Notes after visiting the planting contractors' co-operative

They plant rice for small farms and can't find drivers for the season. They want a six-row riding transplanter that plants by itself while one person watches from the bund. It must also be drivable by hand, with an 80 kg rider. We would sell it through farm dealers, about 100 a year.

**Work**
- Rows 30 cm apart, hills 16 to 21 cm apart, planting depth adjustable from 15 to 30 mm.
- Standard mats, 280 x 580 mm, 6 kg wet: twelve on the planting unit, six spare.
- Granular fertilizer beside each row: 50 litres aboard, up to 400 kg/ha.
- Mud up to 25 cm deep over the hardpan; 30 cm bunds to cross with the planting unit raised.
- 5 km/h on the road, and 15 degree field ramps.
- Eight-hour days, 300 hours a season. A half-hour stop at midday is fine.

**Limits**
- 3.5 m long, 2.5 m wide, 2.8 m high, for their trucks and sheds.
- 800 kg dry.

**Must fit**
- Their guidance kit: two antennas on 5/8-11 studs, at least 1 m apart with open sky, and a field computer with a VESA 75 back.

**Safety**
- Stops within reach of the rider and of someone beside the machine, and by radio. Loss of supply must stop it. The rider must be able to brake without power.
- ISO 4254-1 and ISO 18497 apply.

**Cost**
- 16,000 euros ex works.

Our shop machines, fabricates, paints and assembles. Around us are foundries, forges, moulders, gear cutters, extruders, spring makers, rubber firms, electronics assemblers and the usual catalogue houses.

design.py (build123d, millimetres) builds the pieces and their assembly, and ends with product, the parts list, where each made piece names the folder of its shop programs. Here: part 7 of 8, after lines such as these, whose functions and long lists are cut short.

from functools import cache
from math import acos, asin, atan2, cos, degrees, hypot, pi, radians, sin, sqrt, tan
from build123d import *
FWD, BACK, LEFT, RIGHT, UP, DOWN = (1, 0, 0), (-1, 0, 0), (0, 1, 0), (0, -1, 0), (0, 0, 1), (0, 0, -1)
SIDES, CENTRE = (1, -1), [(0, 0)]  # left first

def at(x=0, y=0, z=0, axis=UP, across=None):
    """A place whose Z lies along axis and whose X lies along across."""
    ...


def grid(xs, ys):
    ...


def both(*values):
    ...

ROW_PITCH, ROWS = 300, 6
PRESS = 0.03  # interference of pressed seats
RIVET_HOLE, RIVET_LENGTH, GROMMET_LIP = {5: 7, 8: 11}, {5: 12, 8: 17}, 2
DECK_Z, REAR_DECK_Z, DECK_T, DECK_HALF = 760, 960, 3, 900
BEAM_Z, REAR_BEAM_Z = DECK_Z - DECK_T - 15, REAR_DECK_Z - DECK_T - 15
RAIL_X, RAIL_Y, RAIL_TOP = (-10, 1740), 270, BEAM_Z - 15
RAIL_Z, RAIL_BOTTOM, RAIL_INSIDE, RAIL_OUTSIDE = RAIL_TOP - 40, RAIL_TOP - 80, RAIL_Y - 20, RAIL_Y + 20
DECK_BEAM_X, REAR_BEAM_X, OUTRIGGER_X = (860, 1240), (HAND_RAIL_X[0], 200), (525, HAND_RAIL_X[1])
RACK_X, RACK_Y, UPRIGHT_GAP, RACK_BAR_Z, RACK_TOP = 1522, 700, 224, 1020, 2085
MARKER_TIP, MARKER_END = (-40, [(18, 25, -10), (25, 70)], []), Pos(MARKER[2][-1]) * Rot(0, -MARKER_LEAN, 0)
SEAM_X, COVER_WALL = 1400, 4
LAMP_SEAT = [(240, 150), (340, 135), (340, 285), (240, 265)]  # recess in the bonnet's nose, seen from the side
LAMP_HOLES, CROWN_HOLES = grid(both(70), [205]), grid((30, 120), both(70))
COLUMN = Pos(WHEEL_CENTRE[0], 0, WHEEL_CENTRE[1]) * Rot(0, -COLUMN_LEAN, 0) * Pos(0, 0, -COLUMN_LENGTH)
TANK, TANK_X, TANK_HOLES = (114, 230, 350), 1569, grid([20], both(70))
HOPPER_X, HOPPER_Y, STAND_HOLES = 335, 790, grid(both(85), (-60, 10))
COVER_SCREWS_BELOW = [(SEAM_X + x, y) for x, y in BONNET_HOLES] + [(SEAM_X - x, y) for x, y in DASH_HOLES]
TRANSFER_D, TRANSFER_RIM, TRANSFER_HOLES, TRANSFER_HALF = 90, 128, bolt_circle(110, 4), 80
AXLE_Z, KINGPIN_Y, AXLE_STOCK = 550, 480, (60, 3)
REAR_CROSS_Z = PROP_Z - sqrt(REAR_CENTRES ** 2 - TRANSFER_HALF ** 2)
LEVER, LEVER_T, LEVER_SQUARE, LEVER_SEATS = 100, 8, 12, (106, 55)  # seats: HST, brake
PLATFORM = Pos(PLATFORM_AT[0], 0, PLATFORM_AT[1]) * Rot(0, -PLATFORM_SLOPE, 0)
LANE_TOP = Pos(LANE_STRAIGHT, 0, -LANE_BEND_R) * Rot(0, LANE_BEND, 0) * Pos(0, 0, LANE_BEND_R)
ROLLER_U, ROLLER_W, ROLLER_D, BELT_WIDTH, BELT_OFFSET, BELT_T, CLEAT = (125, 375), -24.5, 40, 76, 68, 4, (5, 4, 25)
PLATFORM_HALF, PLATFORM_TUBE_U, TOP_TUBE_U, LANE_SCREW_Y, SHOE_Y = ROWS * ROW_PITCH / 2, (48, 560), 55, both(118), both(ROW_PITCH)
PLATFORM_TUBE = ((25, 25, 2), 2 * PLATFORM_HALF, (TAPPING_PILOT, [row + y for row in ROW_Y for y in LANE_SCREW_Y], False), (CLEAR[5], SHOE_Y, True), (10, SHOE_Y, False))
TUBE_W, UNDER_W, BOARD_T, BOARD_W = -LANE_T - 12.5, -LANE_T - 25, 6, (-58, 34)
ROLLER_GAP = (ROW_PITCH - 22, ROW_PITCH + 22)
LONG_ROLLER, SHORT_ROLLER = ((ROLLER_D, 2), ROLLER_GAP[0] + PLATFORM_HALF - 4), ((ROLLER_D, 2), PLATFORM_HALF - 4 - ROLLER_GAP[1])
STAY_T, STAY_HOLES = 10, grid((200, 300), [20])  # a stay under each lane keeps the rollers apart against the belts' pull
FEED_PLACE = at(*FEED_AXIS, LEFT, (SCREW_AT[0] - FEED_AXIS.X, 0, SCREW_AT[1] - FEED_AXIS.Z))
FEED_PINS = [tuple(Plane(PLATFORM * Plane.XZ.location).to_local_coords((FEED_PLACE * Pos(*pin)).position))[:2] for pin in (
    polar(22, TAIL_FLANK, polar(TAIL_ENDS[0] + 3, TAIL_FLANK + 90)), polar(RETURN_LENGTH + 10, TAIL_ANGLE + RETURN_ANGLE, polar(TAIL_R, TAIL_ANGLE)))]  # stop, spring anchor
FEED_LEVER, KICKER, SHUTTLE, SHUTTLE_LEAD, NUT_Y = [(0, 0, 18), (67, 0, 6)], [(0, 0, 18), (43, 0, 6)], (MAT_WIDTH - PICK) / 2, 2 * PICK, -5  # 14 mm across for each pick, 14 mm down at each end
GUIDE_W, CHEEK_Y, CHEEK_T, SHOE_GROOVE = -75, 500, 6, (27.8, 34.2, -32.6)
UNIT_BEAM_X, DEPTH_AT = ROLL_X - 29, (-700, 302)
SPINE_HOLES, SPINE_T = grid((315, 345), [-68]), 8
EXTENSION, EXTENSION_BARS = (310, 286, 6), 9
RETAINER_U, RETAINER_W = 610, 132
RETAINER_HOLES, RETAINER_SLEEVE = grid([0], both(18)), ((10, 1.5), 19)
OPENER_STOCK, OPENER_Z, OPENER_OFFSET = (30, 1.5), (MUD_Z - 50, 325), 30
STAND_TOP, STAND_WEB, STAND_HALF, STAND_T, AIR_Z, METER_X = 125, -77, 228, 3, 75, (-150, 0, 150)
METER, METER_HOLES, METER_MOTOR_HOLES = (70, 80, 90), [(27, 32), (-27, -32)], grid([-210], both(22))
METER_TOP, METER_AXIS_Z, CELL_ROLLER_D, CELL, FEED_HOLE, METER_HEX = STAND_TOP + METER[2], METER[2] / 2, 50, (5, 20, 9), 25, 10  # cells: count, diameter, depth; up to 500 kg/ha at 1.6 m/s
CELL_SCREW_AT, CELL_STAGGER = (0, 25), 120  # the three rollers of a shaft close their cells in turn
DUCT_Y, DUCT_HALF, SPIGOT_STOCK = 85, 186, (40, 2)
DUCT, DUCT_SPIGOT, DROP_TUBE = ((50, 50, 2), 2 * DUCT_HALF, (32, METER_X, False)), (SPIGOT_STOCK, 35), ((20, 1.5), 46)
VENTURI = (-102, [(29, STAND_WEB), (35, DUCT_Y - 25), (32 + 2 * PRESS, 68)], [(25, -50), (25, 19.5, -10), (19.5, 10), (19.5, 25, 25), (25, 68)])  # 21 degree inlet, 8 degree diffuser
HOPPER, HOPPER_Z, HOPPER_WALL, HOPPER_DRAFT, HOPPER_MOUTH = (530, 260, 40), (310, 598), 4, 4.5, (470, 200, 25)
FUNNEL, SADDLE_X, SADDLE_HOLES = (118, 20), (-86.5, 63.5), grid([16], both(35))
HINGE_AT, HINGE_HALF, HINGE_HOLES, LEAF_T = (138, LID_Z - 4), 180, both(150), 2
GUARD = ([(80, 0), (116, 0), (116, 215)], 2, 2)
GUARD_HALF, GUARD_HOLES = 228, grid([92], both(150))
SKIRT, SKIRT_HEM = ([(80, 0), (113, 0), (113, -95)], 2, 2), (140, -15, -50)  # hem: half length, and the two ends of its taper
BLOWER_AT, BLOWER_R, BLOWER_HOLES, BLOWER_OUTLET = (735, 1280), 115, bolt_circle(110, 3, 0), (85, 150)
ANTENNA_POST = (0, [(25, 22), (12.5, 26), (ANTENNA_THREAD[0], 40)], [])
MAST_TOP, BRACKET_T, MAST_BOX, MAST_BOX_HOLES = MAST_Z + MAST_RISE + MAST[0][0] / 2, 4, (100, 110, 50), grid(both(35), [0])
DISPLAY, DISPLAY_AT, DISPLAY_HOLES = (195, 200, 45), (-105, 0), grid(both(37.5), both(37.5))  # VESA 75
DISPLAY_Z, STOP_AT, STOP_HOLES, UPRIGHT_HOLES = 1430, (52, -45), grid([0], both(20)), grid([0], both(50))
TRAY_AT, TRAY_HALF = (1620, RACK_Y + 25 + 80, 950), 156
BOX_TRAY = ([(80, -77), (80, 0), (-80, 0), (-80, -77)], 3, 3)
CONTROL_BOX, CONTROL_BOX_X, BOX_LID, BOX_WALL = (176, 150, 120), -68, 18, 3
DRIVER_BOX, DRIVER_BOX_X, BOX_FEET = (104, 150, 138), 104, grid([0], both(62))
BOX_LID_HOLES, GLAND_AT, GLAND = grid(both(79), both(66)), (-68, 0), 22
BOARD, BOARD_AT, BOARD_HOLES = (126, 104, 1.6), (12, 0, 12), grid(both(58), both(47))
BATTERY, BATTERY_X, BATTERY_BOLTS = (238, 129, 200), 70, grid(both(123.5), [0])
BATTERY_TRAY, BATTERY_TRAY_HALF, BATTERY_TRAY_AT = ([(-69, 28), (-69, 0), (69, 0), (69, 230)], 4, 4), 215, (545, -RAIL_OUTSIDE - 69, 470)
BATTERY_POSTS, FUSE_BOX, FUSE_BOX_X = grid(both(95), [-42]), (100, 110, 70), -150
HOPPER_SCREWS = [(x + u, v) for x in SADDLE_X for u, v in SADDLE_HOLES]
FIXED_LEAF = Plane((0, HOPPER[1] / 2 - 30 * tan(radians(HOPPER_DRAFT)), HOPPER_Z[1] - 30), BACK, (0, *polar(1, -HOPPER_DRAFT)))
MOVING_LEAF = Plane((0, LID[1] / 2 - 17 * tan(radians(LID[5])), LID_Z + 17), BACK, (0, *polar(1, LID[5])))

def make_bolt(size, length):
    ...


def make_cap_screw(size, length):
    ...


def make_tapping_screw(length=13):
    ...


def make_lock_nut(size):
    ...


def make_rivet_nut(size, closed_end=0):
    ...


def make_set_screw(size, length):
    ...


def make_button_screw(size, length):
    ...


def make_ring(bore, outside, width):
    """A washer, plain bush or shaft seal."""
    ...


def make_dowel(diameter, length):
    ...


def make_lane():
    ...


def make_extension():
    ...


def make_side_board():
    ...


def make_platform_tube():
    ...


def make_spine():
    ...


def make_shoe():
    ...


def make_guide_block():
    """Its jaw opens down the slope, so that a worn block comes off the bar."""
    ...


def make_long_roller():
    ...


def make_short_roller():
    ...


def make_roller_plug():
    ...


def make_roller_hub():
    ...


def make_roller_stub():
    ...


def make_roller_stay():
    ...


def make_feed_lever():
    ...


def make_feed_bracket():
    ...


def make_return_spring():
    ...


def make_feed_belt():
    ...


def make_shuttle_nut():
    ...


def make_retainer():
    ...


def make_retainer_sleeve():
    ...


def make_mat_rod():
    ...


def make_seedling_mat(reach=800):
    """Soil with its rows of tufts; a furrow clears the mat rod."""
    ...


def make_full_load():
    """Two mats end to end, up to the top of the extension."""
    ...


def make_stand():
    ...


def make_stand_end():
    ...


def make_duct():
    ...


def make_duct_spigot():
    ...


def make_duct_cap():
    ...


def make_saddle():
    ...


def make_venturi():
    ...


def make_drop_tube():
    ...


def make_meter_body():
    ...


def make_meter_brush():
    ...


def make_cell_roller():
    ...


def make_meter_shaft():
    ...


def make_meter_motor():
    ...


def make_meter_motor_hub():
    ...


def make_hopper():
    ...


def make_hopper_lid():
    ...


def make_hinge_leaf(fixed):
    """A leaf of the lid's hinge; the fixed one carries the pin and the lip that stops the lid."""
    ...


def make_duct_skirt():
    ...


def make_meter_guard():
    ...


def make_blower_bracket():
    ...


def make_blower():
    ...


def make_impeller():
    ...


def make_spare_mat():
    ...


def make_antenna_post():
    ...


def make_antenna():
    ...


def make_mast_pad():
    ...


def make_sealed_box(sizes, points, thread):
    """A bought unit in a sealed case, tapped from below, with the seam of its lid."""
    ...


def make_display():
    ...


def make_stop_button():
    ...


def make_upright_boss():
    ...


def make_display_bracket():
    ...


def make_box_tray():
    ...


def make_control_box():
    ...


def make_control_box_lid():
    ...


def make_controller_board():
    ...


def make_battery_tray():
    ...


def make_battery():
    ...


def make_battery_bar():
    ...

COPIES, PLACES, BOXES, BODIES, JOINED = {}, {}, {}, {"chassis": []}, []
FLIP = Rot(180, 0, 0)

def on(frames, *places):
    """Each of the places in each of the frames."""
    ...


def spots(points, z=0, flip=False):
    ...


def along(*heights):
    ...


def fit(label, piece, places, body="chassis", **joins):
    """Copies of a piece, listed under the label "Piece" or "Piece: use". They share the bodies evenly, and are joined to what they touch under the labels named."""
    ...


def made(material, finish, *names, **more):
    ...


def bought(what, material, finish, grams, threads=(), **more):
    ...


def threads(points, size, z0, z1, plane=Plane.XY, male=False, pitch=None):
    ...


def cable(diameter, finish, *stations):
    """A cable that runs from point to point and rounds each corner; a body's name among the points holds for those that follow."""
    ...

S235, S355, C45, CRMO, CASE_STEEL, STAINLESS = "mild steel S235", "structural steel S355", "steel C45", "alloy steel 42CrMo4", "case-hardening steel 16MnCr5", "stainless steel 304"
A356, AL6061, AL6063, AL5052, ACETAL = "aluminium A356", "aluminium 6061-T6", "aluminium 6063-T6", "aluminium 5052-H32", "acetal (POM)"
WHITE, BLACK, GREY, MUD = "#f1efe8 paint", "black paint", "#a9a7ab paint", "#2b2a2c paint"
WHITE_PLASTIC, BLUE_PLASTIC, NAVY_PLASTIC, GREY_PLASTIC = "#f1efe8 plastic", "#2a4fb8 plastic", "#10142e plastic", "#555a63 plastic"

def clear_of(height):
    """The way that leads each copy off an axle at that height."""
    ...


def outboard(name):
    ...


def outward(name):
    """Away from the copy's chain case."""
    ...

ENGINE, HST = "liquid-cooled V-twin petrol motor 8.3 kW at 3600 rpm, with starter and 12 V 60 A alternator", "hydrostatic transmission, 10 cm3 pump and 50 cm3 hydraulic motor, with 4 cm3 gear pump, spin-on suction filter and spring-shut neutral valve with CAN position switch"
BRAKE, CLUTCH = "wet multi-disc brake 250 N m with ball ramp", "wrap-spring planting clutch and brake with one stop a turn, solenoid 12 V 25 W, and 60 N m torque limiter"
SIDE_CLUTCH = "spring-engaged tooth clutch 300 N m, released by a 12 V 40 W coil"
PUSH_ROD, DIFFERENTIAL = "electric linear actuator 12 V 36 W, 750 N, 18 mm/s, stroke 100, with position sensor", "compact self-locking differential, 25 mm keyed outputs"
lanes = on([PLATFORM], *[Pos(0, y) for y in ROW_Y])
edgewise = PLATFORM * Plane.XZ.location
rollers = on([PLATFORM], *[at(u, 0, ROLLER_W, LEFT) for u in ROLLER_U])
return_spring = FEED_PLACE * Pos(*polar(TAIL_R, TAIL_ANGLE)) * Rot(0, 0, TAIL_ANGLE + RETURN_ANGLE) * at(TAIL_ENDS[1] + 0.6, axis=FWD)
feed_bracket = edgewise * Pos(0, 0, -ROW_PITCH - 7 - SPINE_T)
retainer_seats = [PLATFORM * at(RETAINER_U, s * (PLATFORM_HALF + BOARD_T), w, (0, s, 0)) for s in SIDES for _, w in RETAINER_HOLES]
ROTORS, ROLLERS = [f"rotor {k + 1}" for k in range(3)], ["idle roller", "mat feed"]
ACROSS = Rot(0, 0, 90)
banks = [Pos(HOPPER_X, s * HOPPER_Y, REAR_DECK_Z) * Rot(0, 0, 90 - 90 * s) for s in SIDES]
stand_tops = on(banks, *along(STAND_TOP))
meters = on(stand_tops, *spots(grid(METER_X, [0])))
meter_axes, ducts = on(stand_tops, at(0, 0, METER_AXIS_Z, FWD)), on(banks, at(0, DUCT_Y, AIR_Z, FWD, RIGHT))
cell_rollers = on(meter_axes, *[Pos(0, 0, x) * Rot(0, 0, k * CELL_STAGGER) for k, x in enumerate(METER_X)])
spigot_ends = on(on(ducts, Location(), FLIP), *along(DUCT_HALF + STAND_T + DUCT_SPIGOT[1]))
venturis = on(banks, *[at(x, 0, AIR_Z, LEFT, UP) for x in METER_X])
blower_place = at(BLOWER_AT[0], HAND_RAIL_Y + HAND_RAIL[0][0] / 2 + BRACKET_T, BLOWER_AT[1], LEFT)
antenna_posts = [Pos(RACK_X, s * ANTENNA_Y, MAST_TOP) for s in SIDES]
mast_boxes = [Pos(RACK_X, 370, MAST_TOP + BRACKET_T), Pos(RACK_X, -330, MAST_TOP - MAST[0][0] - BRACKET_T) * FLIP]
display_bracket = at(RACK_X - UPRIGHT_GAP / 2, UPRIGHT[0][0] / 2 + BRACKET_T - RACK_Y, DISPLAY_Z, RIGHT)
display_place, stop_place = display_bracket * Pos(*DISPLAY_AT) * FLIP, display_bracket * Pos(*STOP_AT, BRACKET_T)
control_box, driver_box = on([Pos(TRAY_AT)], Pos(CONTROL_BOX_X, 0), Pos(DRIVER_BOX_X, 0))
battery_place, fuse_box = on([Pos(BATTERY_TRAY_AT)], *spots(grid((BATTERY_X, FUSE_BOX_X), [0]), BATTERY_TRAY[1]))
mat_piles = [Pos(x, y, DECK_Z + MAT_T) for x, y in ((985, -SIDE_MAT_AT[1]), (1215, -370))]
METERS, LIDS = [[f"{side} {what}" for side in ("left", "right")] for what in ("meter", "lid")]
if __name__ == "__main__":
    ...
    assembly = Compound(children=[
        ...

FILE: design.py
        *fit("Platform tube", make_platform_tube(), on([PLATFORM], *[at(u, 0, TUBE_W, LEFT, UP) for u in PLATFORM_TUBE_U], LANE_TOP * at(TOP_TUBE_U, 0, TUBE_W, LEFT, UP)), "shuttle"),  # Platform tube
        *fit("Side board", make_side_board(), on([edgewise], *along(-PLATFORM_HALF - BOARD_T, PLATFORM_HALF)), "shuttle", weld="Platform tube"),  # Side board
        *fit("Spine", make_spine(), on([edgewise], *along(-NUT_Y - SPINE_T)), "shuttle", weld="Platform tube"),  # Spine
        *fit("Shuttle nut", make_shuttle_nut(), on([edgewise], *along(-NUT_Y)), "shuttle"),  # Shuttle nut
        *fit("Screw M6x20: nut", make_cap_screw(6, 20), on([edgewise], *spots(SPINE_HOLES, -NUT_Y - SPINE_T, True)), "shuttle"),  # Screw M6x20
        *fit("Shoe", make_shoe(), on([PLATFORM], *spots(grid([0], SHOE_Y))), "shuttle"),  # Shoe
        *fit("Guide block", make_guide_block(), on([edgewise], *[Pos(PLATFORM_TUBE_U[1], GUIDE_W, y) for y in SHOE_Y]), "shuttle"),  # Guide block
        *fit("Screw M5x12", make_cap_screw(5, 12), on([PLATFORM], *spots(grid(PLATFORM_TUBE_U, SHOE_Y), UNDER_W + PLATFORM_TUBE[0][2])), "shuttle"),  # Screw M5x12
        *fit("Long roller", make_long_roller(), on(rollers, *along(ROLLER_GAP[0] - LONG_ROLLER[1] / 2)), ROLLERS),  # Long roller
        *fit("Short roller", make_short_roller(), on(rollers, *along(ROLLER_GAP[1] + SHORT_ROLLER[1] / 2)), ROLLERS),  # Short roller
        *fit("Roller hub", make_roller_hub(), on(rollers, Pos(0, 0, ROLLER_GAP[0]) * FLIP, Pos(0, 0, ROLLER_GAP[1])), ROLLERS, glue="Long roller + Short roller", press="Roller stub"),  # Roller hub
        *fit("Roller stub", make_roller_stub(), on(rollers, *along(ROW_PITCH)), ROLLERS),  # Roller stub
        *fit("Roller plug", make_roller_plug(), on(on(rollers, Location(), FLIP), *along(PLATFORM_HALF - 4)), ROLLERS, press="Long roller + Short roller"),  # Roller plug
        *fit("Dowel 10x30", make_dowel(10, 30), on(on(rollers, Location(), FLIP), *along(PLATFORM_HALF + BOARD_T - 30)), "shuttle", press="Side board"),  # Dowel 10x30
        *fit("Feed clutch", make_ring(18.1, 22 + PRESS, 12), on([FEED_PLACE], *along(-6)), "mat feed", press="Feed lever"),  # Feed clutch
        *fit("Feed clutch rollers", make_ring(16, 18, 12), on([FEED_PLACE], *along(-6)), "mat feed", press="Roller stub"),  # Feed clutch rollers
        *fit("Feed lever", make_feed_lever(), on([FEED_PLACE], *along(-6)), "mat feed"),  # Feed lever
        *fit("Feed bracket", make_feed_bracket(), [feed_bracket], "shuttle", weld="Platform tube"),  # Feed bracket
        *fit("Dowel 6x16: feed", make_dowel(6, 16), on([feed_bracket], *spots(FEED_PINS)), "shuttle", press="Feed bracket"),  # Dowel 6x16
        *fit("Return spring", make_return_spring(), [return_spring], "shuttle"),  # Return spring
        *fit("Feed belt", make_feed_belt(), on(lanes, *[at(0, y, ROLLER_W, LEFT) for y in both(BELT_OFFSET)]), "shuttle"),  # Feed belt
        *fit("Lane", make_lane(), lanes, "shuttle"),  # Lane
        *fit("Panel screw: lane", make_tapping_screw(), on(lanes, *spots(grid(PLATFORM_TUBE_U, LANE_SCREW_Y))), "shuttle"),  # Panel screw
        *fit("Roller stay", make_roller_stay(), on(lanes, at(0, STAY_HOLES[0][1] + STAY_T / 2, 0, RIGHT)), "shuttle"),  # Roller stay
        *fit("Panel screw: stay", make_tapping_screw(), on(lanes, *spots(STAY_HOLES)), "shuttle"),  # Panel screw
        *fit("Extension", make_extension(), on(lanes, LANE_TOP * Pos(TOP_TUBE_U, 0)), "shuttle"),  # Extension
        *fit("Long panel screw: extension", make_tapping_screw(19), on(on(lanes, LANE_TOP), *spots(grid([TOP_TUBE_U], LANE_SCREW_Y), EXTENSION[2])), "shuttle"),  # Long panel screw
        *fit("Retainer", make_retainer(), [PLATFORM * Pos(RETAINER_U, 0)], "shuttle", weld="Mat rod + Retainer sleeve"),  # Retainer
        *fit("Retainer sleeve", make_retainer_sleeve(), on(retainer_seats, *along(RETAINER_SLEEVE[1] / 2)), "shuttle"),  # Retainer sleeve
        *fit("Screw M6x25: retainer", make_cap_screw(6, 25), on(retainer_seats, *along(RETAINER_SLEEVE[1])), "shuttle"),  # Screw M6x25
        *fit("Mat rod", make_mat_rod(), on(lanes, Pos(RETAINER_U, 0)), "shuttle"),  # Mat rod
        *fit("Seedling mat", make_seedling_mat(), lanes[:1], "shuttle"),  # Seedling mat
        *fit("Full load", make_full_load(), lanes[1:], "shuttle"),  # Full load
        *fit("Stand", make_stand(), on(banks, ACROSS), weld="Stand end + Saddle"),  # Stand
        *fit("Stand end", make_stand_end(), on(banks, *[at(x, axis=FWD) for x in (DUCT_HALF, -DUCT_HALF - STAND_T)]), weld="Duct + Duct spigot"),  # Stand end
        *fit("Duct", make_duct(), ducts),  # Duct
        *fit("Duct spigot", make_duct_spigot(), on(spigot_ends, *along(-DUCT_SPIGOT[1] / 2))),  # Duct spigot
        *fit("Duct cap", make_duct_cap(), spigot_ends[3:], press="Duct spigot"),  # Duct cap
        *fit("Saddle", make_saddle(), on(stand_tops, *spots(grid(SADDLE_X, [0])))),  # Saddle
        *fit("Bolt M8x16: stand", make_bolt(8, 16), on(banks, *spots(STAND_HOLES, -DECK_T, True))),  # Bolt M8x16
        *fit("Lock nut M8: stand", make_lock_nut(8), on(banks, *spots(STAND_HOLES, STAND_T))),  # Lock nut M8
        *fit("Venturi", make_venturi(), venturis, press="Duct"),  # Venturi
        *fit("Drop tube", make_drop_tube(), on(venturis, at(12 + DROP_TUBE[1] / 2, axis=FWD))),  # Drop tube
        *fit("Meter body", make_meter_body(), meters),  # Meter body
        *fit("Meter brush", make_meter_brush(), meters, press="Meter body"),  # Meter brush
        *fit("Cell roller", make_cell_roller(), cell_rollers, METERS, press="Meter shaft"),  # Cell roller
        *fit("Set screw M5x16", make_set_screw(5, 16), on(cell_rollers, at(0, -METER_HEX / 2 - 16, CELL_SCREW_AT[1], RIGHT)), METERS),  # Set screw M5x16
        *fit("Meter shaft", make_meter_shaft(), meter_axes, METERS),  # Meter shaft
        *fit("Meter motor", make_meter_motor(), stand_tops),  # Meter motor
        *fit("Meter motor hub", make_meter_motor_hub(), meter_axes, METERS, press="Meter shaft"),  # Meter motor hub
        *fit("Button screw M5x16: meter", make_button_screw(5, 16), on(stand_tops, *spots([(x + u, v) for x in METER_X for u, v in METER_HOLES] + METER_MOTOR_HOLES, -STAND_T, True))),  # Button screw M5x16
        *fit("Hopper", make_hopper(), banks),  # Hopper
        *fit("Rivet nut M5: hopper", make_rivet_nut(5), on(banks, *spots(HOPPER_SCREWS, HOPPER_Z[0], True), *on([FIXED_LEAF.location], *spots(grid(HINGE_HOLES, [0])))), crimp="Hopper"),  # Rivet nut M5
        *fit("Button screw M5x16: hopper", make_button_screw(5, 16), on(banks, *spots(HOPPER_SCREWS, HOPPER_Z[0] - STAND_T, True))),  # Button screw M5x16
        *fit("Hopper lid", make_hopper_lid(), banks, LIDS),  # Hopper lid
        *fit("Fixed leaf", make_hinge_leaf(True), banks),  # Fixed leaf
        *fit("Moving leaf", make_hinge_leaf(False), banks, LIDS),  # Moving leaf
        *fit("Button screw M5x16: hinge", make_button_screw(5, 16), on(on(banks, FIXED_LEAF.location), *spots(grid(HINGE_HOLES, [0]), LEAF_T))),  # Button screw M5x16
        *fit("Rivet nut M5: lid", make_rivet_nut(5), on(on(banks, MOVING_LEAF.location), *spots(grid(HINGE_HOLES, [0]))), LIDS, crimp="Hopper lid"),  # Rivet nut M5
        *fit("Button screw M5x16: lid", make_button_screw(5, 16), on(on(banks, MOVING_LEAF.location), *spots(grid(HINGE_HOLES, [0]), LEAF_T)), LIDS),  # Button screw M5x16
        *fit("Duct skirt", make_duct_skirt(), on(banks, Pos(0, 0, AIR_Z + 25) * ACROSS)),  # Duct skirt
        *fit("Meter guard", make_meter_guard(), on(banks[1:], Pos(0, 0, AIR_Z + 25 + SKIRT[1]) * ACROSS)),  # Meter guard
        *fit("Panel screw: guard", make_tapping_screw(), [place for k, bank in enumerate(banks) for place in on([bank * ACROSS], *spots(GUARD_HOLES, AIR_Z + 25 + SKIRT[1] + k * GUARD[1]))]),  # Panel screw
        *fit("Blower bracket", make_blower_bracket(), on([blower_place], *along(-BRACKET_T)), weld="Hand rail"),  # Blower bracket
        *fit("Blower", make_blower(), [blower_place]),  # Blower
        *fit("Impeller", make_impeller(), [blower_place], "blower"),  # Impeller
        *fit("Screw M6x20: blower", make_cap_screw(6, 20), on([blower_place], *spots(BLOWER_HOLES, -BRACKET_T, True))),  # Screw M6x20
        *fit("Spare mat: bottom", make_spare_mat(), mat_piles, rests="Side mat + Floor mat"),  # Spare mat
        *fit("Spare mat: middle", make_spare_mat(), on(mat_piles, Pos(0, 0, 134) * Rot(0, 0, 3)), rests="Spare mat: bottom"),  # Spare mat
        *fit("Spare mat: top", make_spare_mat(), on(mat_piles[:1], Pos(-20, 0, 268) * Rot(0, 0, -4)), rests="Spare mat: middle"),  # Spare mat
        *fit("Antenna post", make_antenna_post(), antenna_posts, weld="Mast"),  # Antenna post
        *fit("Antenna", make_antenna(), on(antenna_posts, *along(ANTENNA_POST[1][0][1]))),  # Antenna
        *fit("Mast pad", make_mast_pad(), on(mast_boxes, *along(-BRACKET_T)), weld="Mast"),  # Mast pad
        *fit("Receiver", make_sealed_box(MAST_BOX, MAST_BOX_HOLES, 5), mast_boxes[:1]),  # Receiver
        *fit("Attitude sensor", make_sealed_box((90, 70, 55), MAST_BOX_HOLES, 5), mast_boxes[1:]),  # Attitude sensor
        *fit("Button screw M5x16: mast", make_button_screw(5, 16), on(mast_boxes + [fuse_box], *spots(MAST_BOX_HOLES, -BRACKET_T, True))),  # Button screw M5x16
        *fit("Display bracket", make_display_bracket(), [display_bracket]),  # Display bracket
        *fit("Upright boss", make_upright_boss(), on([display_bracket], *spots(UPRIGHT_HOLES, BRACKET_T)), weld="Display upright"),  # Upright boss
        *fit("Screw M6x20: display", make_cap_screw(6, 20), on([display_bracket], *spots(UPRIGHT_HOLES, 0, True))),  # Screw M6x20
        *fit("Display", make_display(), [display_place]),  # Display
        *fit("Stop button", make_stop_button(), [stop_place]),  # Stop button
        *fit("Screw M4x16: display", make_cap_screw(4, 16), on([display_place], *spots(DISPLAY_HOLES, -BRACKET_T, True)) + on([stop_place], *spots(STOP_HOLES, -BRACKET_T, True))),  # Screw M4x16
        *fit("Box tray", make_box_tray(), [Pos(TRAY_AT) * ACROSS], weld="Rack post"),  # Box tray
        *fit("Control box", make_control_box(), [control_box]),  # Control box
        *fit("Controller board", make_controller_board(), [control_box * Pos(BOARD_AT)]),  # Controller board
        *fit("Screw M3x8", make_cap_screw(3, 8), on([control_box * Pos(BOARD_AT)], *spots(BOARD_HOLES, BOARD[2]))),  # Screw M3x8
        *fit("Control box lid", make_control_box_lid(), on([control_box], *along(CONTROL_BOX[2]))),  # Control box lid
        *fit("Screw M4x16: lid", make_cap_screw(4, 16), on([control_box], *spots(BOX_LID_HOLES, CONTROL_BOX[2] + 6))),  # Screw M4x16
        *fit("Servo driver", make_sealed_box(DRIVER_BOX, BOX_FEET, 5), [driver_box]),  # Servo driver
        *fit("Button screw M5x16: boxes", make_button_screw(5, 16), on([control_box, driver_box], *spots(BOX_FEET, -BOX_TRAY[1], True))),  # Button screw M5x16
        *fit("Battery tray", make_battery_tray(), [Pos(BATTERY_TRAY_AT) * ACROSS], weld="Rail"),  # Battery tray
        *fit("Battery", make_battery(), [battery_place]),  # Battery
        *fit("Battery bar", make_battery_bar(), on([battery_place], *along(BATTERY[2]))),  # Battery bar
        *fit("Battery bolt", make_bolt(8, 225), on([battery_place], *spots(BATTERY_BOLTS, BATTERY[2] + BRACKET_T))),  # Battery bolt
        *fit("Lock nut M8: battery", make_lock_nut(8), on([battery_place], *spots(BATTERY_BOLTS, -BATTERY_TRAY[1], True))),  # Lock nut M8
        *fit("Fuse box", make_sealed_box(FUSE_BOX, MAST_BOX_HOLES, 5), [fuse_box]),  # Fuse box
    ])

    def closed_chain_case(k, half, way):
        """Shaft, sprockets and chain go into an open half, and the other half closes it."""
        rings = [(f"Bearing 6205 outer: rotor/{n} + Bearing 6205 inner: rotor/{n}", "+Z", 120) for n in (2 * k, 2 * k + 1)]
        return [((1, [(f"Rotor shaft/{k}", UP, 10), (f"Key 8x7: rotor/{k}", "+X", 20), (f"Sprocket: rotor/{k}", LEFT, 160), *rings]), way, 140),
                (f"Key 8x7: cross/{k}", "+X", 6, way, 60), (f"Sprocket: cross/{k}", way, 670), (f"Planting chain/{k}", "wound"),
                *[(f"Dowel 5x16: chain/{n}", way, 20) for n in (2 * k, 2 * k + 1)], (f"Chain case/{half}", way, 670)]

    def built_roller(k):
        return [(f"Roller hub/{2 * k}", RIGHT, 30), (f"Roller hub/{2 * k + 1}", LEFT, 30), (f"Long roller/{k}", RIGHT, 30), (f"Short roller/{k}", LEFT, 30),
                (f"Roller plug/{2 * k}", LEFT, 30), (f"Roller plug/{2 * k + 1}", RIGHT, 30)]

    steps = [
        # The frame is MIG welded and coated
        ("Rail", UP, 100), ("Rail sleeve", "+Z", 50), ("Cross member", UP, 100), ("Tower beam", UP, 100), ("Deck beam", UP, 50), ("Outrigger", UP, 50), ("Apron beam", UP, 50), ("Side rail", UP, 50),
        ("Riser post", UP, 50), ("Upper rail", UP, 50), ("Deck beam: rear", UP, 50), ("Step socket", DOWN, 50), ("Step", DOWN, 80), ("Tread", UP, 20, LEFT, 80), ("Seat hoop", UP, 100),
        ("Rack outrigger", DOWN, 50), ("Rack post", UP, 100), ("Rack bar", UP, 50), ("Upright", UP, 50), ("Display upright", UP, 50), ("Top bar", UP, 50), ("Shelf arm", "+Z", 60), ("Shelf gusset", FWD, 30),
        ("Mast", UP, 50), ("Stay", DOWN, 200), ("Bumper", FWD, 300), ("Bumper loop", DOWN, 30), ("Marker tab", UP, 30),
        ("Engine plate", DOWN, 50), ("Rod anchor", DOWN, 50), ("Tensioner tab", RIGHT, 30), ("Spring tab", DOWN, 30),
        ("Steering plate", DOWN, 150), ("Steering post", "+Z", 100), ("Post flange", "+Z", 30),
        ("Tower plate", BACK, 300),
        ("Upright boss", LEFT, 40), ("Antenna post", UP, 30), ("Mast pad", "+Z", 30), ("Box tray", LEFT, 30), ("Battery tray", RIGHT, 30),
        # Transmission, axles, wheels and engine
        ((1, [
            ("Rear cross shaft", UP, 10), ("Axle key: rear", "+X", 20), ("Axle mitre: rear", LEFT, 110), ("Axle box", RIGHT, 240),
            ((2, [("Clutch housing", UP, 10), ("Bearing 6208 outer: axle box + Bearing 6208 inner: axle box", "-Z", 30)]), "+Z", 70), ("Gear key: side clutch", "+X", 6, "+Z", 90),
            ("Side clutch coil + Side clutch driver + Side clutch hub", "+Z", 90),
            ((2, [("Rear axle tube", UP, 10), ("Rear hanger", LEFT, 400), ("Clutch flange", "-Z", 50), ("Final flange", "-Z", 50)]), "+Z", 30), ("Screw M8x100/each", "+Z", 101, clear_of(REAR_CROSS_Z), 100),
            ((2, [("Final case inner", UP, 10), ("Dowel 10x30: final", "+Z", 30)]), "-Z", 40), ("Bolt M10x30: final/each", "+Z", 35),
            ((2, [("Rear half shaft", UP, 10), ("Bearing 6205 outer: rear axle + Bearing 6205 inner: rear axle", "-Z", 80), ("Gear key: half shaft", "+X", 30), ("Final pinion", "+Z", 70)]), "+Z", 410),
            ((2, [("Rear stub", UP, 10), ("Final gear", "-Z", 70), ("Bearing 6208 outer: rear hub + Bearing 6208 inner: rear hub", "+Z", 120)]), "+Z", 90),
            ("Bearing 6205 outer: rear pinion + Bearing 6205 inner: rear pinion", "+Z", 30), ("Dowel 5x16: final", "+Z", 30), ("Final case outer", "+Z", 140), ("Screw M6x20: final", "+Z", 40),
            ((1, [("Drop case", UP, 10), ("Bearing 6208 outer: drop/0 + Bearing 6208 inner: drop/0", BACK, 30), ("Drop shaft", FWD, 110), ("Axle key: drop/0", "+X", 60), ("Axle mitre: drop", BACK, 50)]), FWD, 110),
            ("Screw M8x30: drop", FWD, 60), ("Short spacer: drop", FWD, 100), ("Axle key: drop/1", "+X", 10, FWD, 70), ("Bearing 6205 outer: prop/1 + Bearing 6205 inner: prop/1", FWD, 60), ("Drop gear", FWD, 70),
            ((1, [("Prop shaft", UP, 10), ("Gear key: prop/1", "+X", 20), ("Drop pinion", BACK, 100)]), FWD, 120), ("Bearing 6208 outer: drop/1 + Bearing 6208 inner: drop/1", FWD, 30), ("Dowel 5x16: drop", FWD, 30),
            ("Drop cover", FWD, 820), ("Screw M6x20: drop/each", BACK, 25),
            ((1, [("Prop tube", UP, 10), ("Axle flange: prop", "-Z", 50), ("Transfer flange", "-Z", 50), ("Bearing 6205 outer: prop/0 + Bearing 6205 inner: prop/0", "-Z", 30), ("Bearing 6305 outer: prop + Bearing 6305 inner: prop", "-Z", 30)]), FWD, 780),
            ("Gear key: prop/0", "+X", 60), ("Transfer mitre: prop", FWD, 40), ("Transfer box", FWD, 80), ("Transfer cap", "+Z", 20), ("Screw M8x25: transfer/each", "+Z", 30), ("Key 8x7: prop", "+X", 10, BACK, 60),
            ("Planting clutch + Clutch input + Clutch output", BACK, 30.5, UP, 150), ("Screw M8x25: prop/each", "+Z", 30, lambda name: RIGHT if PLACES[name].position.Y < -TRANSFER_HALF else UP, 150),
            ((1, [("Gearbox right", UP, 10), ("Speed sensor", RIGHT, 70), ("Oil plug", RIGHT, 30), ("Counter seal", LEFT, 60), ("Bearing 6305 outer: counter + Bearing 6305 inner: counter", RIGHT, 30),
                  ("Counter shaft", LEFT, 130), ("Gear key: counter/0", "+X", 40), ("Transfer mitre: counter", RIGHT, 40)]), LEFT, 80),
            ("Screw M8x30: transfer", LEFT, 80), ("Spacer: counter", LEFT, 170), ("Gear key: counter/1", "+X", 10, LEFT, 60), ("Pinion: counter", LEFT, 150),
            ((1, [("Differential + Side gear/0", UP, 10), ("Side gear/1", "+Z", 50), ("Ring gear", RIGHT, 50)]), LEFT, 150), ("Gear key: counter/2", "+X", 10, LEFT, 60), ("Gear: counter", LEFT, 110),
            ("Bearing 6205 outer: counter + Bearing 6205 inner: counter", LEFT, 60), ("Dowel 5x16: gearbox", LEFT, 30), ("Gearbox left", LEFT, 110), ("Screw M6x20: gearbox", RIGHT, 30),
            ("Key 8x7: counter", "+X", 30), ("Brake + Brake discs + Brake cam", LEFT, 50), ("Screw M8x60", LEFT, 70), ((1, [("Brake crank", UP, 10), ("Dowel 10x30: crank", LEFT, 20)]), LEFT, 40),
            ((1, [("HST + HST output + HST input + HST trunnion + Neutral plunger", UP, 10), ("Pinion: HST", RIGHT, 60)]), LEFT, 80), ("Screw M8x100: HST", LEFT, 110), ("Pulley/1", LEFT, 36), ("Brake pedal", LEFT, 30),
            ((1, [("Left half shaft", UP, 10), ("Gear key: differential/0", "+X", 20)]), LEFT, 80), ((1, [("Right half shaft", UP, 10), ("Gear key: differential/1", "+X", 20)]), RIGHT, 80),
            *[((1, [(f"{side} axle tube", UP, 10), (f"Front hanger/{k}", LEFT, 400), (f"Axle flange: front/{k}", "-Z", 50), (f"Transfer flange: head/{k}", "-Z", 50), (f"Shaft seal: axle/{k}", "-Z", 40),
                    (f"Bearing 6205 outer: front axle/{k} + Bearing 6205 inner: front axle/{k}", "-Z", 30), (f"Bearing 6305 outer: head/{k} + Bearing 6305 inner: head/{k}", "-Z", 30)]), "+Z", 500)
              for k, side in enumerate(("Left", "Right"))],
            ("Gear key: head", "+X", 40), ("Transfer mitre: half shaft", "-Z", 40), ("Transfer box: head", "-X", 80), ("Screw M8x25: front axle/each", "+Z", 30, clear_of(AXLE_Z), 100), ("Breather", RIGHT, 30),
            ((2, [("Kingpin sleeve", UP, 10), ("Bearing 6205 outer: kingpin + Bearing 6205 inner: kingpin", DOWN, 30), ("Kingpin shaft", UP, 180), ("Bearing 6305 outer: kingpin + Bearing 6305 inner: kingpin", UP, 60),
                  ("Gear key: kingpin", "+X", 40), ("Transfer mitre: kingpin", UP, 40)]), DOWN, 80),
            ("Transfer cap: head", "+Z", 40), ("Screw M8x25: heads", "+Z", 30), ("Screw M8x20: sleeve", "+Z", 30),
            ((2, [("Knuckle", UP, 10), ("Kingpin bush", UP, 70), ("Kingpin seal", UP, 20), ("Grease nipple", "+Z", 20)]), DOWN, 120),
            ("Steering arm", "+X", 80), ("Screw M8x25: arm", UP, 30), *[(name, DOWN, 30, outboard, 100) for name in ("Bevel pinion", "End washer", "Bolt M8x16: pinion")],
            ((2, [("Hub carrier", UP, 10), ("Bearing 6208 outer: front hub/0 + Bearing 6208 inner: front hub/0", "+Z", 40), ("Short spacer: hub", "+Z", 60), ("Bearing 6208 outer: front hub/1 + Bearing 6208 inner: front hub/1", "+Z", 40),
                  ((1, [("Front stub", UP, 10), ("Bevel wheel", "-Z", 60), ("Washer M20: bevel", "+Z", 40), ("Lock nut M20: bevel", "+Z", 40)]), "-Z", 180)]), "+Z", 60),
            ("Screw M6x20: carrier", "+Z", 40),
        ]), DOWN, 400),
        ("Bolt M10x60", "+Z", 70), ("Lock nut M10: hanger/each", "+Z", 20), ("Hub seal: front", "+Z", 100), ("Hub seal: rear", "+Z", 100),
        # The tyres are pressed and vulcanised on their rims: "poured"
        *[((2, [(hub, UP, 10), (f"{end} spider", "+Z", 50), (f"{end} rim", "+Z", 60), (f"{end} tyre", "poured")]), "+Z", 120) for end, hub in (("Front", "Wheel hub"), ("Rear", "Rear hub"))],
        ("Washer M20: wheel", "+Z", 40), ("Lock nut M20: wheel", "+Z", 40),
        ("Engine mount", UP, 40), ("Lock nut M8: mount", DOWN, 20), ((1, [("Engine + Crankshaft + Radiator + Muffler + Fuel separator", UP, 10), ("Pulley/0", LEFT, 36), ("Tail pipe", BACK, 300)]), UP, 100, FWD, 25, UP, 450),
        *[(f"Lock nut M8: engine/{k}", UP, 20, *(LEFT, 50, UP, 150) * (k == 2)) for k in range(4)], ("V-belt", "wound"), ("Tensioner + Belt idler", "+X", 40, UP, 60, BACK, 25, LEFT, 150), ("Bolt M10x30: tensioner", LEFT, 40),
        ("Control lever", LEFT, 25), ("Lock nut M10: lever", LEFT, 20), ("Pedal spring", RIGHT, 40),
        *[step for k, name in ((1, "Brake actuator"), (0, "Actuator")) for step in ((f"{name} case + {name} rod", DOWN, 80), (f"Shoulder screw: anchors/{k}", LEFT, 60), (f"Shoulder screw: levers/{k}", LEFT, 60))],
        # Steering gear and deck. Both shafts are pressed up on the anvil and set in mesh, and the case closes over them
        ((1, [("Sector shaft", UP, 10), ("Sector", "+Z", 50), ("Bearing 6206 outer + Bearing 6206 inner", "+Z", 90),
              ((1, [("Steering pinion", UP, 10), ("Bearing 6004 outer: pinion + Bearing 6004 inner: pinion", "+Z", 80)]), Plane(COLUMN).x_dir, 50),
              ("Steering case bottom", "+Z", 100), ("Dowel 5x16: steering", "+Z", 30), ((1, [("Steering case top", UP, 10), ("Dowel 10x30: steering", "+Z", 30)]), "+Z", 90),
              ("Screw M6x20: steering", "+Z", 40), ("Sector seal", "+Z", 70), ("Angle sensor", "+Z", 20), ("Key 8x7: pitman", "+X", 10, "-Z", 50),
              ("Pitman arm", "-Z", 60), ("Washer M20: pitman", "+Z", 40), ("Lock nut M20: pitman", "+Z", 40),
              ("Key 6x6: pinion", "+X", 20), ("Shaft coupling", "+Z", 40), ("Set screw M4x5: coupling/0", "+Z", 20)]), "-Z", 300),
        *[(f"Screw M8x20: steering/{k}", "+Z", 30, way, 90) for k, way in enumerate((LEFT, LEFT, RIGHT, RIGHT))],
        ((2, [("Tie rod", UP, 10), ((2, [("Rod end + Rod end ball", UP, 10), ("Thin nut M12", "-Z", 40)]), "-X", 30)]), FWD, 100, DOWN, 300), ("Screw M12x65", "+Z", 80), ("Lock nut M12: pitman/each", "+Z", 22, RIGHT, 100),
        ("Ball spacer", FWD, 40), ("Screw M12x65: arm", UP, 70), ("Lock nut M12: arm", DOWN, 25),
        ("Battery", UP, 26, RIGHT, 150), ("Battery bar", UP, 20, RIGHT, 150), ("Battery bolt", UP, 230), ("Lock nut M8: battery", DOWN, 20), ("Fuse box", UP, 100),
        ("Rivet nut M8", UP, 30), ("Deck", UP, 1200), ("Panel screw: deck", UP, 30), ("Side mat", UP, 30), ("Floor mat", UP, 30), ("Pedal pad", LEFT, 20), ("Screw M6x12: pedal", LEFT, 80),
        ("Apron", UP, 110), ("Panel screw: apron", UP, 30), ("Fuel tank", UP, 600), ("Bolt M8x16: tank", DOWN, 30),
        # Steering head. It is pressed up on the bench, with the anvil under the lower column, and slides into the coupling
        ((1, [("Oval case", UP, 10), ((1, [("Lower column", UP, 10), ("Key 6x6: lower column", "+X", 20), ("Booster + Booster rotor", "+Z", 50)]), "-Z", 40),
              ("Servo + Servo output", "-Z", 50), ("Screw M5x25: servo", "+Z", 50), ("Dowel 5x16: oval", "+Z", 20), ("Servo gear", "+Z", 30), ("Set screw M4x5: servo gear", "+Z", 20),
              ((1, [("Upper column", UP, 10), ("Column gear", "-Z", 80), ("Key 6x6: upper column/0", "+X", 20), ("Key 6x6: upper column/1", "+X", 20)]), "+Z", 70),
              ((1, [("Oval cover", UP, 10), ("Bearing 6004 outer: column + Bearing 6004 inner: column", "-Z", 70), ("Friction bush", "+Z", 30), ("Dowel 10x30: fork stop", "+Z", 40), ("Shift lever", RIGHT, 130),
                    ("Spring seat", "-Z", 50), ("Dog spring", "-Z", 50), ((1, [("Dog sleeve", UP, 10), ("Dowel 6x16: dog", "-Z", 20)]), "-Z", 50), ("Shift fork", "-Z", 50),
                    ("Screw M4x16: fork", "+Z", 40), ("Column tube", "+Z", 40), ("Screw M6x12: column", "+Z", 14), ("Column bush", "+Z", 30)]), "+Z", 430),
              ("Screw M6x20: oval", "+Z", 30)]), "-Z", 210),
        ("Screw M8x25: booster/each", "+Z", 30), ("Set screw M4x5: coupling/1", "+Z", 30),
        # Lift
        ((2, [("Link brace", UP, 10), ("Lift link", "+Z", 700), ("Link boss", "+Z", 45), ("Link bush", "+Z", 45)]), BACK, 100), ("Lift cylinder + Lift ram", "+X", 700),
        ((1, [("Hitch", UP, 10), ("Roll boss", BACK, 100), ("Roll web", FWD, 40), ("Roll ear", BACK, 20), ("Roll tab/1", LEFT, 20), ("Roll bush", "+Z", 40)]), BACK, 100),
        ("Tower pin", RIGHT, 250), ("Hitch pin", RIGHT, 250), ("Washer M16", LEFT, 30), ("Lock nut M16", LEFT, 30), ("Lift valve", RIGHT, 30), ("Screw M8x60: valve", RIGHT, 65),
        # Planting unit
        # Chains and belts are endless, and are laid over their wheels as these go in: "wound"
        ("Cardan yoke/0 + Cardan yoke/1 + Cardan cross/0 + Cardan cross/1 + Cardan bar + Cardan tube", BACK, 200, DOWN, 200),
        ((1, [
            ("Cross shaft", UP, 10), ("Key 8x7: cross/4", "+X", 20), ("Mitre gear: cross", RIGHT, 600), ("Bevel box: input", RIGHT, 620),
            *[((1, [(half, UP, 10), (f"Bearing 6205 outer: box/{k} + Bearing 6205 inner: box/{k}", "+Z", 30)]), "-Z", 720) for k, half in enumerate(("Centre chain case", "Feed case"))],
            ("Screw M8x30: input", "+Z", 60), ("Spacer: cross", "-Z", 700), ("Shaft seal: screw", LEFT, 20), ("Shuttle screw + Shuttle nut", LEFT, 100),
            ("Bearing 6205 outer: screw/0 + Bearing 6205 inner: screw/0", RIGHT, 80), ("Key 8x7: screw", "+X", 6, RIGHT, 60), ("Sprocket: screw", RIGHT, 70), ("Bearing 6205 outer: screw/1 + Bearing 6205 inner: screw/1", RIGHT, 30),
            ("Key 8x7: cross/3", "+X", 6, RIGHT, 60), ("Sprocket: cross/3", RIGHT, 460), ("Feed chain", "wound"), ("Dowel 5x16: chain/6", RIGHT, 20), ("Dowel 5x16: chain/7", RIGHT, 20), ("Feed cover", RIGHT, 460),
            *closed_chain_case(1, 2, LEFT),
            *[((1, [(f"{side} cross tube", UP, 10), (f"Unit hanger/{k}", LEFT, 500), *[(f"Axle flange: cross/{n}", "-Z", 50) for n in (2 * k, 2 * k + 1)]]), "+Z", 630) for k, side in enumerate(("Left", "Right"))],
            ("Chain case/1", LEFT, 100), *closed_chain_case(0, 0, LEFT), ("Chain case/3", RIGHT, 100), *closed_chain_case(2, 4, RIGHT), ("Screw M6x20: chain", "+Z", 30),
            ((2, [("Box cap: cross", UP, 10), ("Bearing 6205 outer: cap + Bearing 6205 inner: cap", "-Z", 30)]), "+Z", 40),

            ((1, [("Input sleeve", UP, 10), ("Bearing 6004 outer: input + Bearing 6004 inner: input", FWD, 30), ("Input shaft", BACK, 180), ("Bearing 6205 outer: input + Bearing 6205 inner: input", BACK, 60),
                  ("Key 8x7: input", "+X", 40), ("Mitre gear: input", BACK, 40), ("Key 6x6: input", "+X", 40)]), FWD, 80), ("Screw M8x25: cross/each", "+Z", 28),
            *[step for k in range(2) for step in ((f"Key 6x6: kicker/{k}", "+X", 20), (f"Kicker/{k}", LEFT, 390))],
            ("Sun gear", "+Z", 100), ("Screw M4x16: sun", "+Z", 60),
            ((6, [("Rotary cover", UP, 10), ("Rotary seal", "-Z", 20), ("Gear stud", "+Z", 20)]), "+Z", 80), ("Idler gear", "+Z", 20),
            ((12, [("Planet gear", UP, 10), ("Crank pin", "+Z", 20)]), "+Z", 20), ("Key 6x6: rotor", "+X", 6, "+Z", 40),
            ((6, [("Rotary case", UP, 10), ("Bearing 6001 outer + Bearing 6001 inner", "-Z", 50), ((2, [("Cam sleeve", UP, 10), ("Dowel 3x6", "+Z", 10)]), "+Z", 30), ("Arm shaft", "-Z", 110)]), "+Z", 70),
            ("Screw M5x35/each", "+Z", 50), ("Arm felt", "+Z", 45), ("Washer M12: rotor", "+Z", 30), ("Lock nut M12: rotor", "+Z", 30),
            ((12, [("Planting arm", UP, 10), ("Pusher seal", "+Z", 20), ("Set screw M4x5", "+Z", 20), ("Cam", outward, 30), ("Pusher buffer", outward, 30), ("Pusher spring", outward, 30), ("Tappet", "+Z", 30),
                   ((1, [("Pusher rod", UP, 10), ("Pusher foot", "+Z", 20)]), "+Z", 80),
                   ("Claw", "+Z", 20), ("Screw M4x10: claw", "+Z", 20)]), "+Z", 52),
            ("Arm lid", outward, 20), ("Dowel 5x16: arm", "+Z", 20), ("Screw M4x16: arm", "+Z", 20), ("Lock nut M8: arm", "+Z", 20),
            ((1, [("Unit beam", UP, 10), ("Roll pin", FWD, 70), ("Roll tab/0", FWD, 20), ("Cheek/0", LEFT, 20), ("Guide bar", LEFT, 1050), ("Cheek/1", RIGHT, 30),
                  ("Rail pad", "+Z", 20), ("Rail stay", "+Z", 30), ("Rail pad: outer", "+Z", 20), ("Guide block", "+X", 50),
                  ((1, [("Depth tube", UP, 10), ("Depth plate", UP, 30), ("Opener", FWD, 20), ("Float ear", FWD, 20), ("Spring bracket", BACK, 20), ("Rail guard", "+Y", 40)]), DOWN, 120),
                  ("Screw M8x25: depth", LEFT, 30), ("Lock nut M8: depth", RIGHT, 20), ("Float sensor", FWD, 40), ("Screw M4x16: float", LEFT, 30), ("Spring peg: upper", DOWN, 20), ("Float spring", DOWN, 80),
                  ((3, [("Float strap", UP, 10), ("Float boss", UP, 20), ("Spring peg: lower", "+Z", 20)]), DOWN, 40), ("Float pin", "+Z", 90), ("Lock nut M10: float", "+Z", 20),
                  ((3, [("Float", UP, 10), ("Sealed rivet nut", "+Z", 25)]), "-Z", 30), ("Button screw M5x16: float/each", "+Z", 20)]), LEFT, 25, FWD, 700),
            ("Bolt M10x30", RIGHT, 33), ("Lock nut M10: unit", LEFT, 19), ("Screw bearing", LEFT, 30), ("Screw M6x20: bearing", LEFT, 30), ("Guide rail", "+X", 5, "+Z", 30), ("Screw M6x12: rail", "+Z", 30),
            ((1, [("Side board/0", UP, 10), ("Platform tube", RIGHT, 20), ("Spine", "-Y", 40), ("Feed bracket", "-X", 40), ("Dowel 6x16: feed", "+Z", 30), ("Side board/1", RIGHT, 20),
                  ((1, [("Roller stub/1", UP, 10), ("Feed clutch + Feed clutch rollers", LEFT, 60), ("Feed lever", LEFT, 60), *built_roller(1), ("Feed belt", "wound"),
                        ((1, [("Roller stub/0", UP, 10), *built_roller(0)]), LEFT, 1800)]), "-Y", 30),
                  ("Dowel 10x30", "+Z", 40), ("Shoe", "-Z", 20), ("Screw M5x12/0", "+Z", 40), ("Screw M5x12/1", "+Z", 40)]), "+Y", 100),
            ("Screw M5x12/2", "+Z", 40), ("Screw M5x12/3", "+Z", 40), ("Screw M6x20: nut", "+Z", 30), ("Return spring", Plane(PLATFORM).z_dir, 80),
            ((ROWS, [("Lane", UP, 10), ("Roller stay", "-Y", 20), ("Panel screw: stay", "+Z", 20)]), "+Z", 100),
            ("Panel screw: lane", "+Z", 20), ("Extension", "+Z", 40), ("Long panel screw: extension", "+Z", 30),
        ]), BACK, 130),
        ("Washer M20: roll", FWD, 40), ("Lock nut M20: roll", FWD, 40), ("Levelling case + Levelling rod", LEFT, 50), ("Shoulder screw: roll", FWD, 60), 
        ("Seedling mat", "+Z", 200), ("Full load", "+Z", 300), ((1, [("Retainer", UP, 10), ("Retainer sleeve", "+Z", 30), ("Mat rod", "-Z", 20)]), "+Z", 250), ("Screw M6x25: retainer", "+Z", 40),
        # Covers, seat, rails and shelves
        ((1, [("Dash", UP, 10), ("Rivet nut M5: dash", DOWN, 20), ("Stop button: dash", UP, 20), ("Speed control + Speed lever", UP, 20), ("Screw M4x16: dash", DOWN, 500)]), Plane(COLUMN).z_dir, 800),
        ((1, [("Bonnet", UP, 10), ("Rivet nut M5: bonnet", DOWN, 20), ("Cover grommet", UP, 20), ("Headlamp", FWD, 120), ("Screw M6x20: lamp", BACK, 300)]), UP, 600),
        *[(f"Button screw M5x16: bonnet/{k}", DOWN, 30, BACK, x - SEAM_X + 120, DOWN, 200) for k, (x, _) in enumerate(COVER_SCREWS_BELOW)], ((1, [("Crown", UP, 10), ("Rivet nut M5: crown", DOWN, 20), ("Cover stud", DOWN, 20)]), UP, 60),
        ("Rear deck", UP, 400), ("Panel screw: rear deck", UP, 30), ("Deck grommet", UP, 20), ("Engine cover", UP, 150, FWD, 25, UP, 400), ("Panel screw: engine cover", UP, 30),
        ("Seat", UP, 50), ("Bolt M8x16: seat", UP, 30),
        ((1, [("Back rail", UP, 10), ("Hand rail", FWD, 50), ("Rail foot", DOWN, 30), ("Blower bracket", LEFT, 30), ("Notice plate", RIGHT, 30)]), UP, 100), ("Screw M8x25: foot", UP, 40),
        ((1, [("Marker rod", UP, 10), ("Lock nut M8: marker top", DOWN, 40), ("Marker tip", "+Z", 60)]), UP, 40), ("Lock nut M8: marker", DOWN, 30),
        ("Shelf", UP, 100), ("Panel screw: shelf", UP, 50),
        # Fertilizer unit and guidance kit
        ("Column boot", "+Z", 240), ("Monitor pod", "+Z", 140), ("Key 6x6: upper column/2", "+X", 20), ("Steering wheel", "+Z", 70), ("Washer M12: wheel", "+Z", 40), ("Lock nut M12: wheel", "+Z", 40),
        ((2, [("Stand", UP, 10), ("Stand end", "+X", 130), ("Duct", UP, 80), ("Duct spigot", "+Z", 30), ("Saddle", UP, 30), ("Lock nut M8: stand/each", UP, 10, "+Y", 200), ("Venturi", "-Z", 170), ("Drop tube", UP, 70),
              ((1, [("Meter shaft", UP, 10), *[(f"Cell roller/{k}", "+Z", 400) for k in range(3)], ("Set screw M5x16", "+Z", 30),
                    *[(f"Meter body/{k}", "+X", 400) for k in range(3)], ("Meter brush", UP, 40), ("Meter motor + Meter motor hub", "-X", 60)]), UP, 12, "+X", 150),
              ("Button screw M5x16: meter/each", DOWN, 95, "-Y", 200),
              ((1, [("Hopper", UP, 10), ("Rivet nut M5: hopper", "+Z", 20), ((1, [("Hopper lid", UP, 10), ("Rivet nut M5: lid", "+Z", 20)]), UP, 50),
                    ("Fixed leaf + Moving leaf", "+Y", 30), ("Button screw M5x16: hinge", "+Z", 20), ("Button screw M5x16: lid", "+Z", 20)]), UP, 120),
              ("Button screw M5x16: hopper/each", DOWN, 20)]), UP, 50),
        ("Bolt M8x16: stand", DOWN, 30), ("Duct cap", "+Z", 30), ("Duct skirt", "+X", 60), ("Meter guard", RIGHT, 60), ("Panel screw: guard/each", UP, 20), ("Blower + Impeller", LEFT, 30), ("Screw M6x20: blower", RIGHT, 30),
        ("Antenna", UP, 30), ("Receiver", UP, 30), ("Attitude sensor", DOWN, 30), ("Button screw M5x16: mast", "+Z", 30),
        ((1, [("Display bracket", UP, 10), ("Display", "+Z", 20), ("Stop button", "+Z", 20), ("Screw M4x16: display", "+Z", 30)]), LEFT, 100), ("Screw M6x20: display", LEFT, 70),
        ((1, [("Control box", UP, 10), ("Controller board", UP, 130), ("Screw M3x8", UP, 130), ("Control box lid", UP, 20), ("Screw M4x16: lid", UP, 40)]), UP, 25, LEFT, 200),
        ("Servo driver", LEFT, 200), ("Button screw M5x16: boxes", DOWN, 100), ("Spare mat: bottom", UP, 50), ("Spare mat: middle", UP, 50), ("Spare mat: top", UP, 50),
    ]

    # Runs of the cables and hoses under the deck
    LOOM, LIVE, HOSE = "black plastic", "#c0281e plastic", "#4a4a4e plastic"
    LOOM_X, LOOM_Y, LOOM_Z, RISER_X, RISER_Y, RISER_TOP = DECK_BEAM_X[1] + 28, RAIL_OUTSIDE + 40, RAIL_TOP - 13, REAR_BEAM_X[1] + 24, -200, REAR_BEAM_Z - 27
    GLAND_X, BOX_Y, POST_X, HOSE_Z, DUCT_Z = TRAY_AT[0] + CONTROL_BOX_X + GLAND_AT[0], TRAY_AT[1], RACK_X - 38, REAR_DECK_Z + 18, REAR_DECK_Z + AIR_Z
    fuse_top, plus, minus = fuse_box * Pos(0, 0, FUSE_BOX[2]), *on([battery_place], *spots(BATTERY_POSTS[::-1], BATTERY[2] + 11))
    board_top, fan_out = control_box * Pos(BOARD_AT) * Pos(0, 0, BOARD[2]), control_box * Pos(*GLAND_AT, 45)

    def fertilizer_hose(side, x, *over_the_deck):
        y, foot = side * over_the_deck[-1][1], DEPTH_AT[0] + 27.5
        return cable(31, HOSE, (HOPPER_X + x, side * (HOPPER_Y + VENTURI[0]), DUCT_Z), *[(u, side * v, w) for u, v, w in over_the_deck], "unit roll", (-490, y, 455), (foot, y, 394), (foot, y, OPENER_Z[1]))

    product = {
        "name": "Driverless six-row rice transplanter",
        "yearly": 100,
        "pieces": {
            **made(S355, MUD, "Rail"), **made(S235, MUD, "Cross member", "Tower beam", "Tensioner tab", "Spring tab", "Deck beam", "Outrigger", "Apron beam", "Seat hoop", "Rail sleeve"),
            **made(S235, MUD, "Marker rod", threads=threads(CENTRE, 8, 0, 30, male=True) + threads(CENTRE, 8, 0, MARKER_TIP[0], Plane(MARKER_END), True)),
            **made(S235, WHITE, "Side rail", "Riser post", "Upper rail", "Step", "Step socket", "Tread", "Rack outrigger", "Rack post", "Rack bar", "Upright", "Top bar"),
            **made(S235, WHITE, "Shelf arm", "Shelf gusset", "Mast", "Stay", "Bumper", "Bumper loop", "Hand rail", "Back rail", "Rail foot", "Notice plate", "Marker tab"),
            **made(AL5052, WHITE, "Deck", "Rear deck"),
            **made("ASA", WHITE_PLASTIC, "Shelf", "Apron", "Engine cover"),
            **made("HDPE", WHITE_PLASTIC, "Bonnet"), **made("HDPE", GREY_PLASTIC, "Dash"), **made("HDPE", BLUE_PLASTIC, "Crown"),
            **made("rubber EPDM", "#2a4fb8 rubber", "Side mat", "Floor mat"),
            **made(ACETAL, "#e8401c plastic", "Marker tip", threads=threads(CENTRE, 8, MARKER_TIP[0], 2)),
            "Seat": bought("pan seat for small tractors, vinyl on a steel shell", "foam", "#2c2e33 plastic", 6000),
            "Headlamp": bought("headlamp 12 V 35 W", "PC", "chrome", 600, threads(LAMP_HOLES, 6, LAMP_SEAT[0][0], LAMP_SEAT[0][0] + 20, Plane.YZ)),
            "Fuel tank": bought("fuel tank 9 L with filler neck, cap and tap", "HDPE", "black plastic", 1600, threads(TANK_HOLES, 8, 0, 16)),
            "Panel screw": {"bought": "TAPPING 4.8x13"},
            **{f"Rivet nut M{size}": bought(f"blind rivet nut M{size}, flush head, steel", "steel", "zinc steel", grams, threads(CENTRE, size, 0, -RIVET_LENGTH[size])) for size, grams in ((5, 1.7), (8, 5.5))},
            "Cover stud": bought("snap stud for covers, neck 8, M5", "steel", "zinc steel", 7, threads(CENTRE, 5, 0, -12, male=True)),
            "Cover grommet": bought("push-in rubber grommet for a 14 mm hole, bore 8, 4 mm panel", "rubber", "black rubber", 1.5, flexible=True),
            "Deck grommet": bought("rubber grommet for a 25 mm hole, bore 19, 3 mm panel", "rubber", "black rubber", 2.6, flexible=True),
            **made(A356, MUD, "Gearbox right", "Gearbox left", "Final case inner", "Final case outer", "Drop case", "Drop cover", "Bevel box", "Transfer box", "Axle box", "Knuckle"),
            **made(AL6061, MUD, "Box cap", "Transfer cap", "Clutch housing", "Hub carrier"),
            **made(CRMO, "steel", "Pinion", "Gear", "Drop pinion", "Drop gear", "Ring gear", "Rear cross shaft", "Rear half shaft", "Front stub", "Rear stub", "Kingpin shaft", "Input shaft"),
            **made("hardened shaft steel", "steel", "Left half shaft", "Right half shaft", "Counter shaft", "Prop shaft", "Drop shaft"),
            **made(CASE_STEEL, "steel", "Final pinion", "Final gear"),
            **made(S355, MUD, "Axle flange", "Final flange", "Transfer flange", "Clutch flange", "Rear axle tube", "Kingpin sleeve", "Input sleeve", "Wheel hub", "Rear hub", "Front spider", "Rear spider", "Front hanger", "Rear hanger"),
            **made(S235, MUD, "Left axle tube", "Right axle tube", "Prop tube", "Front rim", "Rear rim", "Engine plate", "Rod anchor"),
            **made(S235, "zinc steel", "Spacer", "Short spacer", "Pedal pad"), **made(S355, "zinc steel", "Control lever", "Brake crank", "Brake pedal"), **made(STAINLESS, "stainless steel", "Tail pipe"),
            **made("rubber NR", "black rubber", "Front tyre", "Rear tyre"),
            "Key 8x7": bought("parallel key 8 x 7 x 20 with round ends", "steel", "steel", 8),
            "Gear key": bought("parallel key 8 x 7 x 32 with round ends", "steel", "steel", 13),
            "Axle key": bought("parallel key 12 x 8 x 36 with round ends", "steel", "steel", 25),
            "Breather": bought("angled breather plug M14x1.5", "steel", "zinc steel", 40, threads(CENTRE, 14, 0, -12, male=True)),
            "Transfer mitre": bought("stock mitre gear, module 4, 20 teeth, carburised and hardened, bore 25 with keyway", "steel", "steel", 540),
            "Axle mitre": bought("stock mitre gear, module 5, 20 teeth, carburised and hardened, bore 40 with keyway", "steel", "steel", 1100),
            "Side clutch coil": bought(SIDE_CLUTCH, "steel", "blackened steel", 1200), "Side clutch driver": bought(SIDE_CLUTCH, "steel", "steel", 680), "Side clutch hub": bought(SIDE_CLUTCH, "steel", "steel", 680),
            "Shaft seal": bought("rotary shaft seal 25 x 47 x 7, type AS, nbr", "rubber", "black rubber", 17), "Counter seal": bought("rotary shaft seal 32 x 47 x 7, type A, nbr", "rubber", "black rubber", 13),
            "Kingpin seal": bought("rotary shaft seal G 70 x 78 x 5, nbr", "rubber", "black rubber", 9),
            "Grease nipple": bought("grease nipple DIN 71412 A M6", "steel", "zinc steel", 3, threads(CENTRE, 6, 0, -5.5, male=True)),
            "Hub seal": bought("multi-lip mud seal 50 x 80 x 8, nbr", "rubber", "black rubber", 50),
            "Oil plug": bought("screw plug DIN908 M14x1.5 with sealing coat, steel, hexagon socket 6", "steel", "zinc steel", 19, threads(CENTRE, 14, 0, -12, male=True)),
            "Key 6x6": bought("parallel key 6 x 6 x 20 with round ends", "steel", "steel", 5),
            "Mitre gear": bought("stock mitre gear, module 3, 20 teeth, carburised and hardened, bore 25 with keyway", "steel", "steel", 230),
            "Bevel pinion": bought("stock bevel pinion, module 4, 16 teeth, carburised and hardened, hexagon bore 21", "steel", "steel", 370),
            "Bevel wheel": bought("stock bevel wheel, module 4, 32 teeth, carburised and hardened, hexagon bore 30", "steel", "steel", 1500),
            "End washer": bought("shaft end washer 8.4 x 30 x 3", "steel", "steel", 15),
            "Differential": bought(DIFFERENTIAL, "steel", "steel", 1700), "Side gear": bought(DIFFERENTIAL, "steel", "steel", 160),
            "Kingpin bush": bought("flanged wrapped bronze bush 60 x 65 x 47 with grease holes, flange 75", "bronze", "bronze", 210),
            "Speed sensor": bought("gear tooth speed sensor 12 V 0.2 W, plug-in, air gap 0.5 to 2 mm", "PA6", "black plastic", 70),
            "HST": bought(HST, "aluminium", "dark grey paint", 8750), "Neutral plunger": bought(HST, "steel", "steel", 22),
            "HST output": bought(HST, "steel", "steel", 350), "HST input": bought(HST, "steel", "steel", 340),
            "HST trunnion": bought(HST, "steel", "steel", 200, threads(CENTRE, 10, LEVER_SEATS[0] + LEVER_T - 0.5, LEVER_SEATS[0] + LEVER_T + 13, male=True)),
            "Brake": bought(BRAKE, "aluminium", "dark grey paint", 1100), "Brake discs": bought(BRAKE, "steel", "steel", 650),
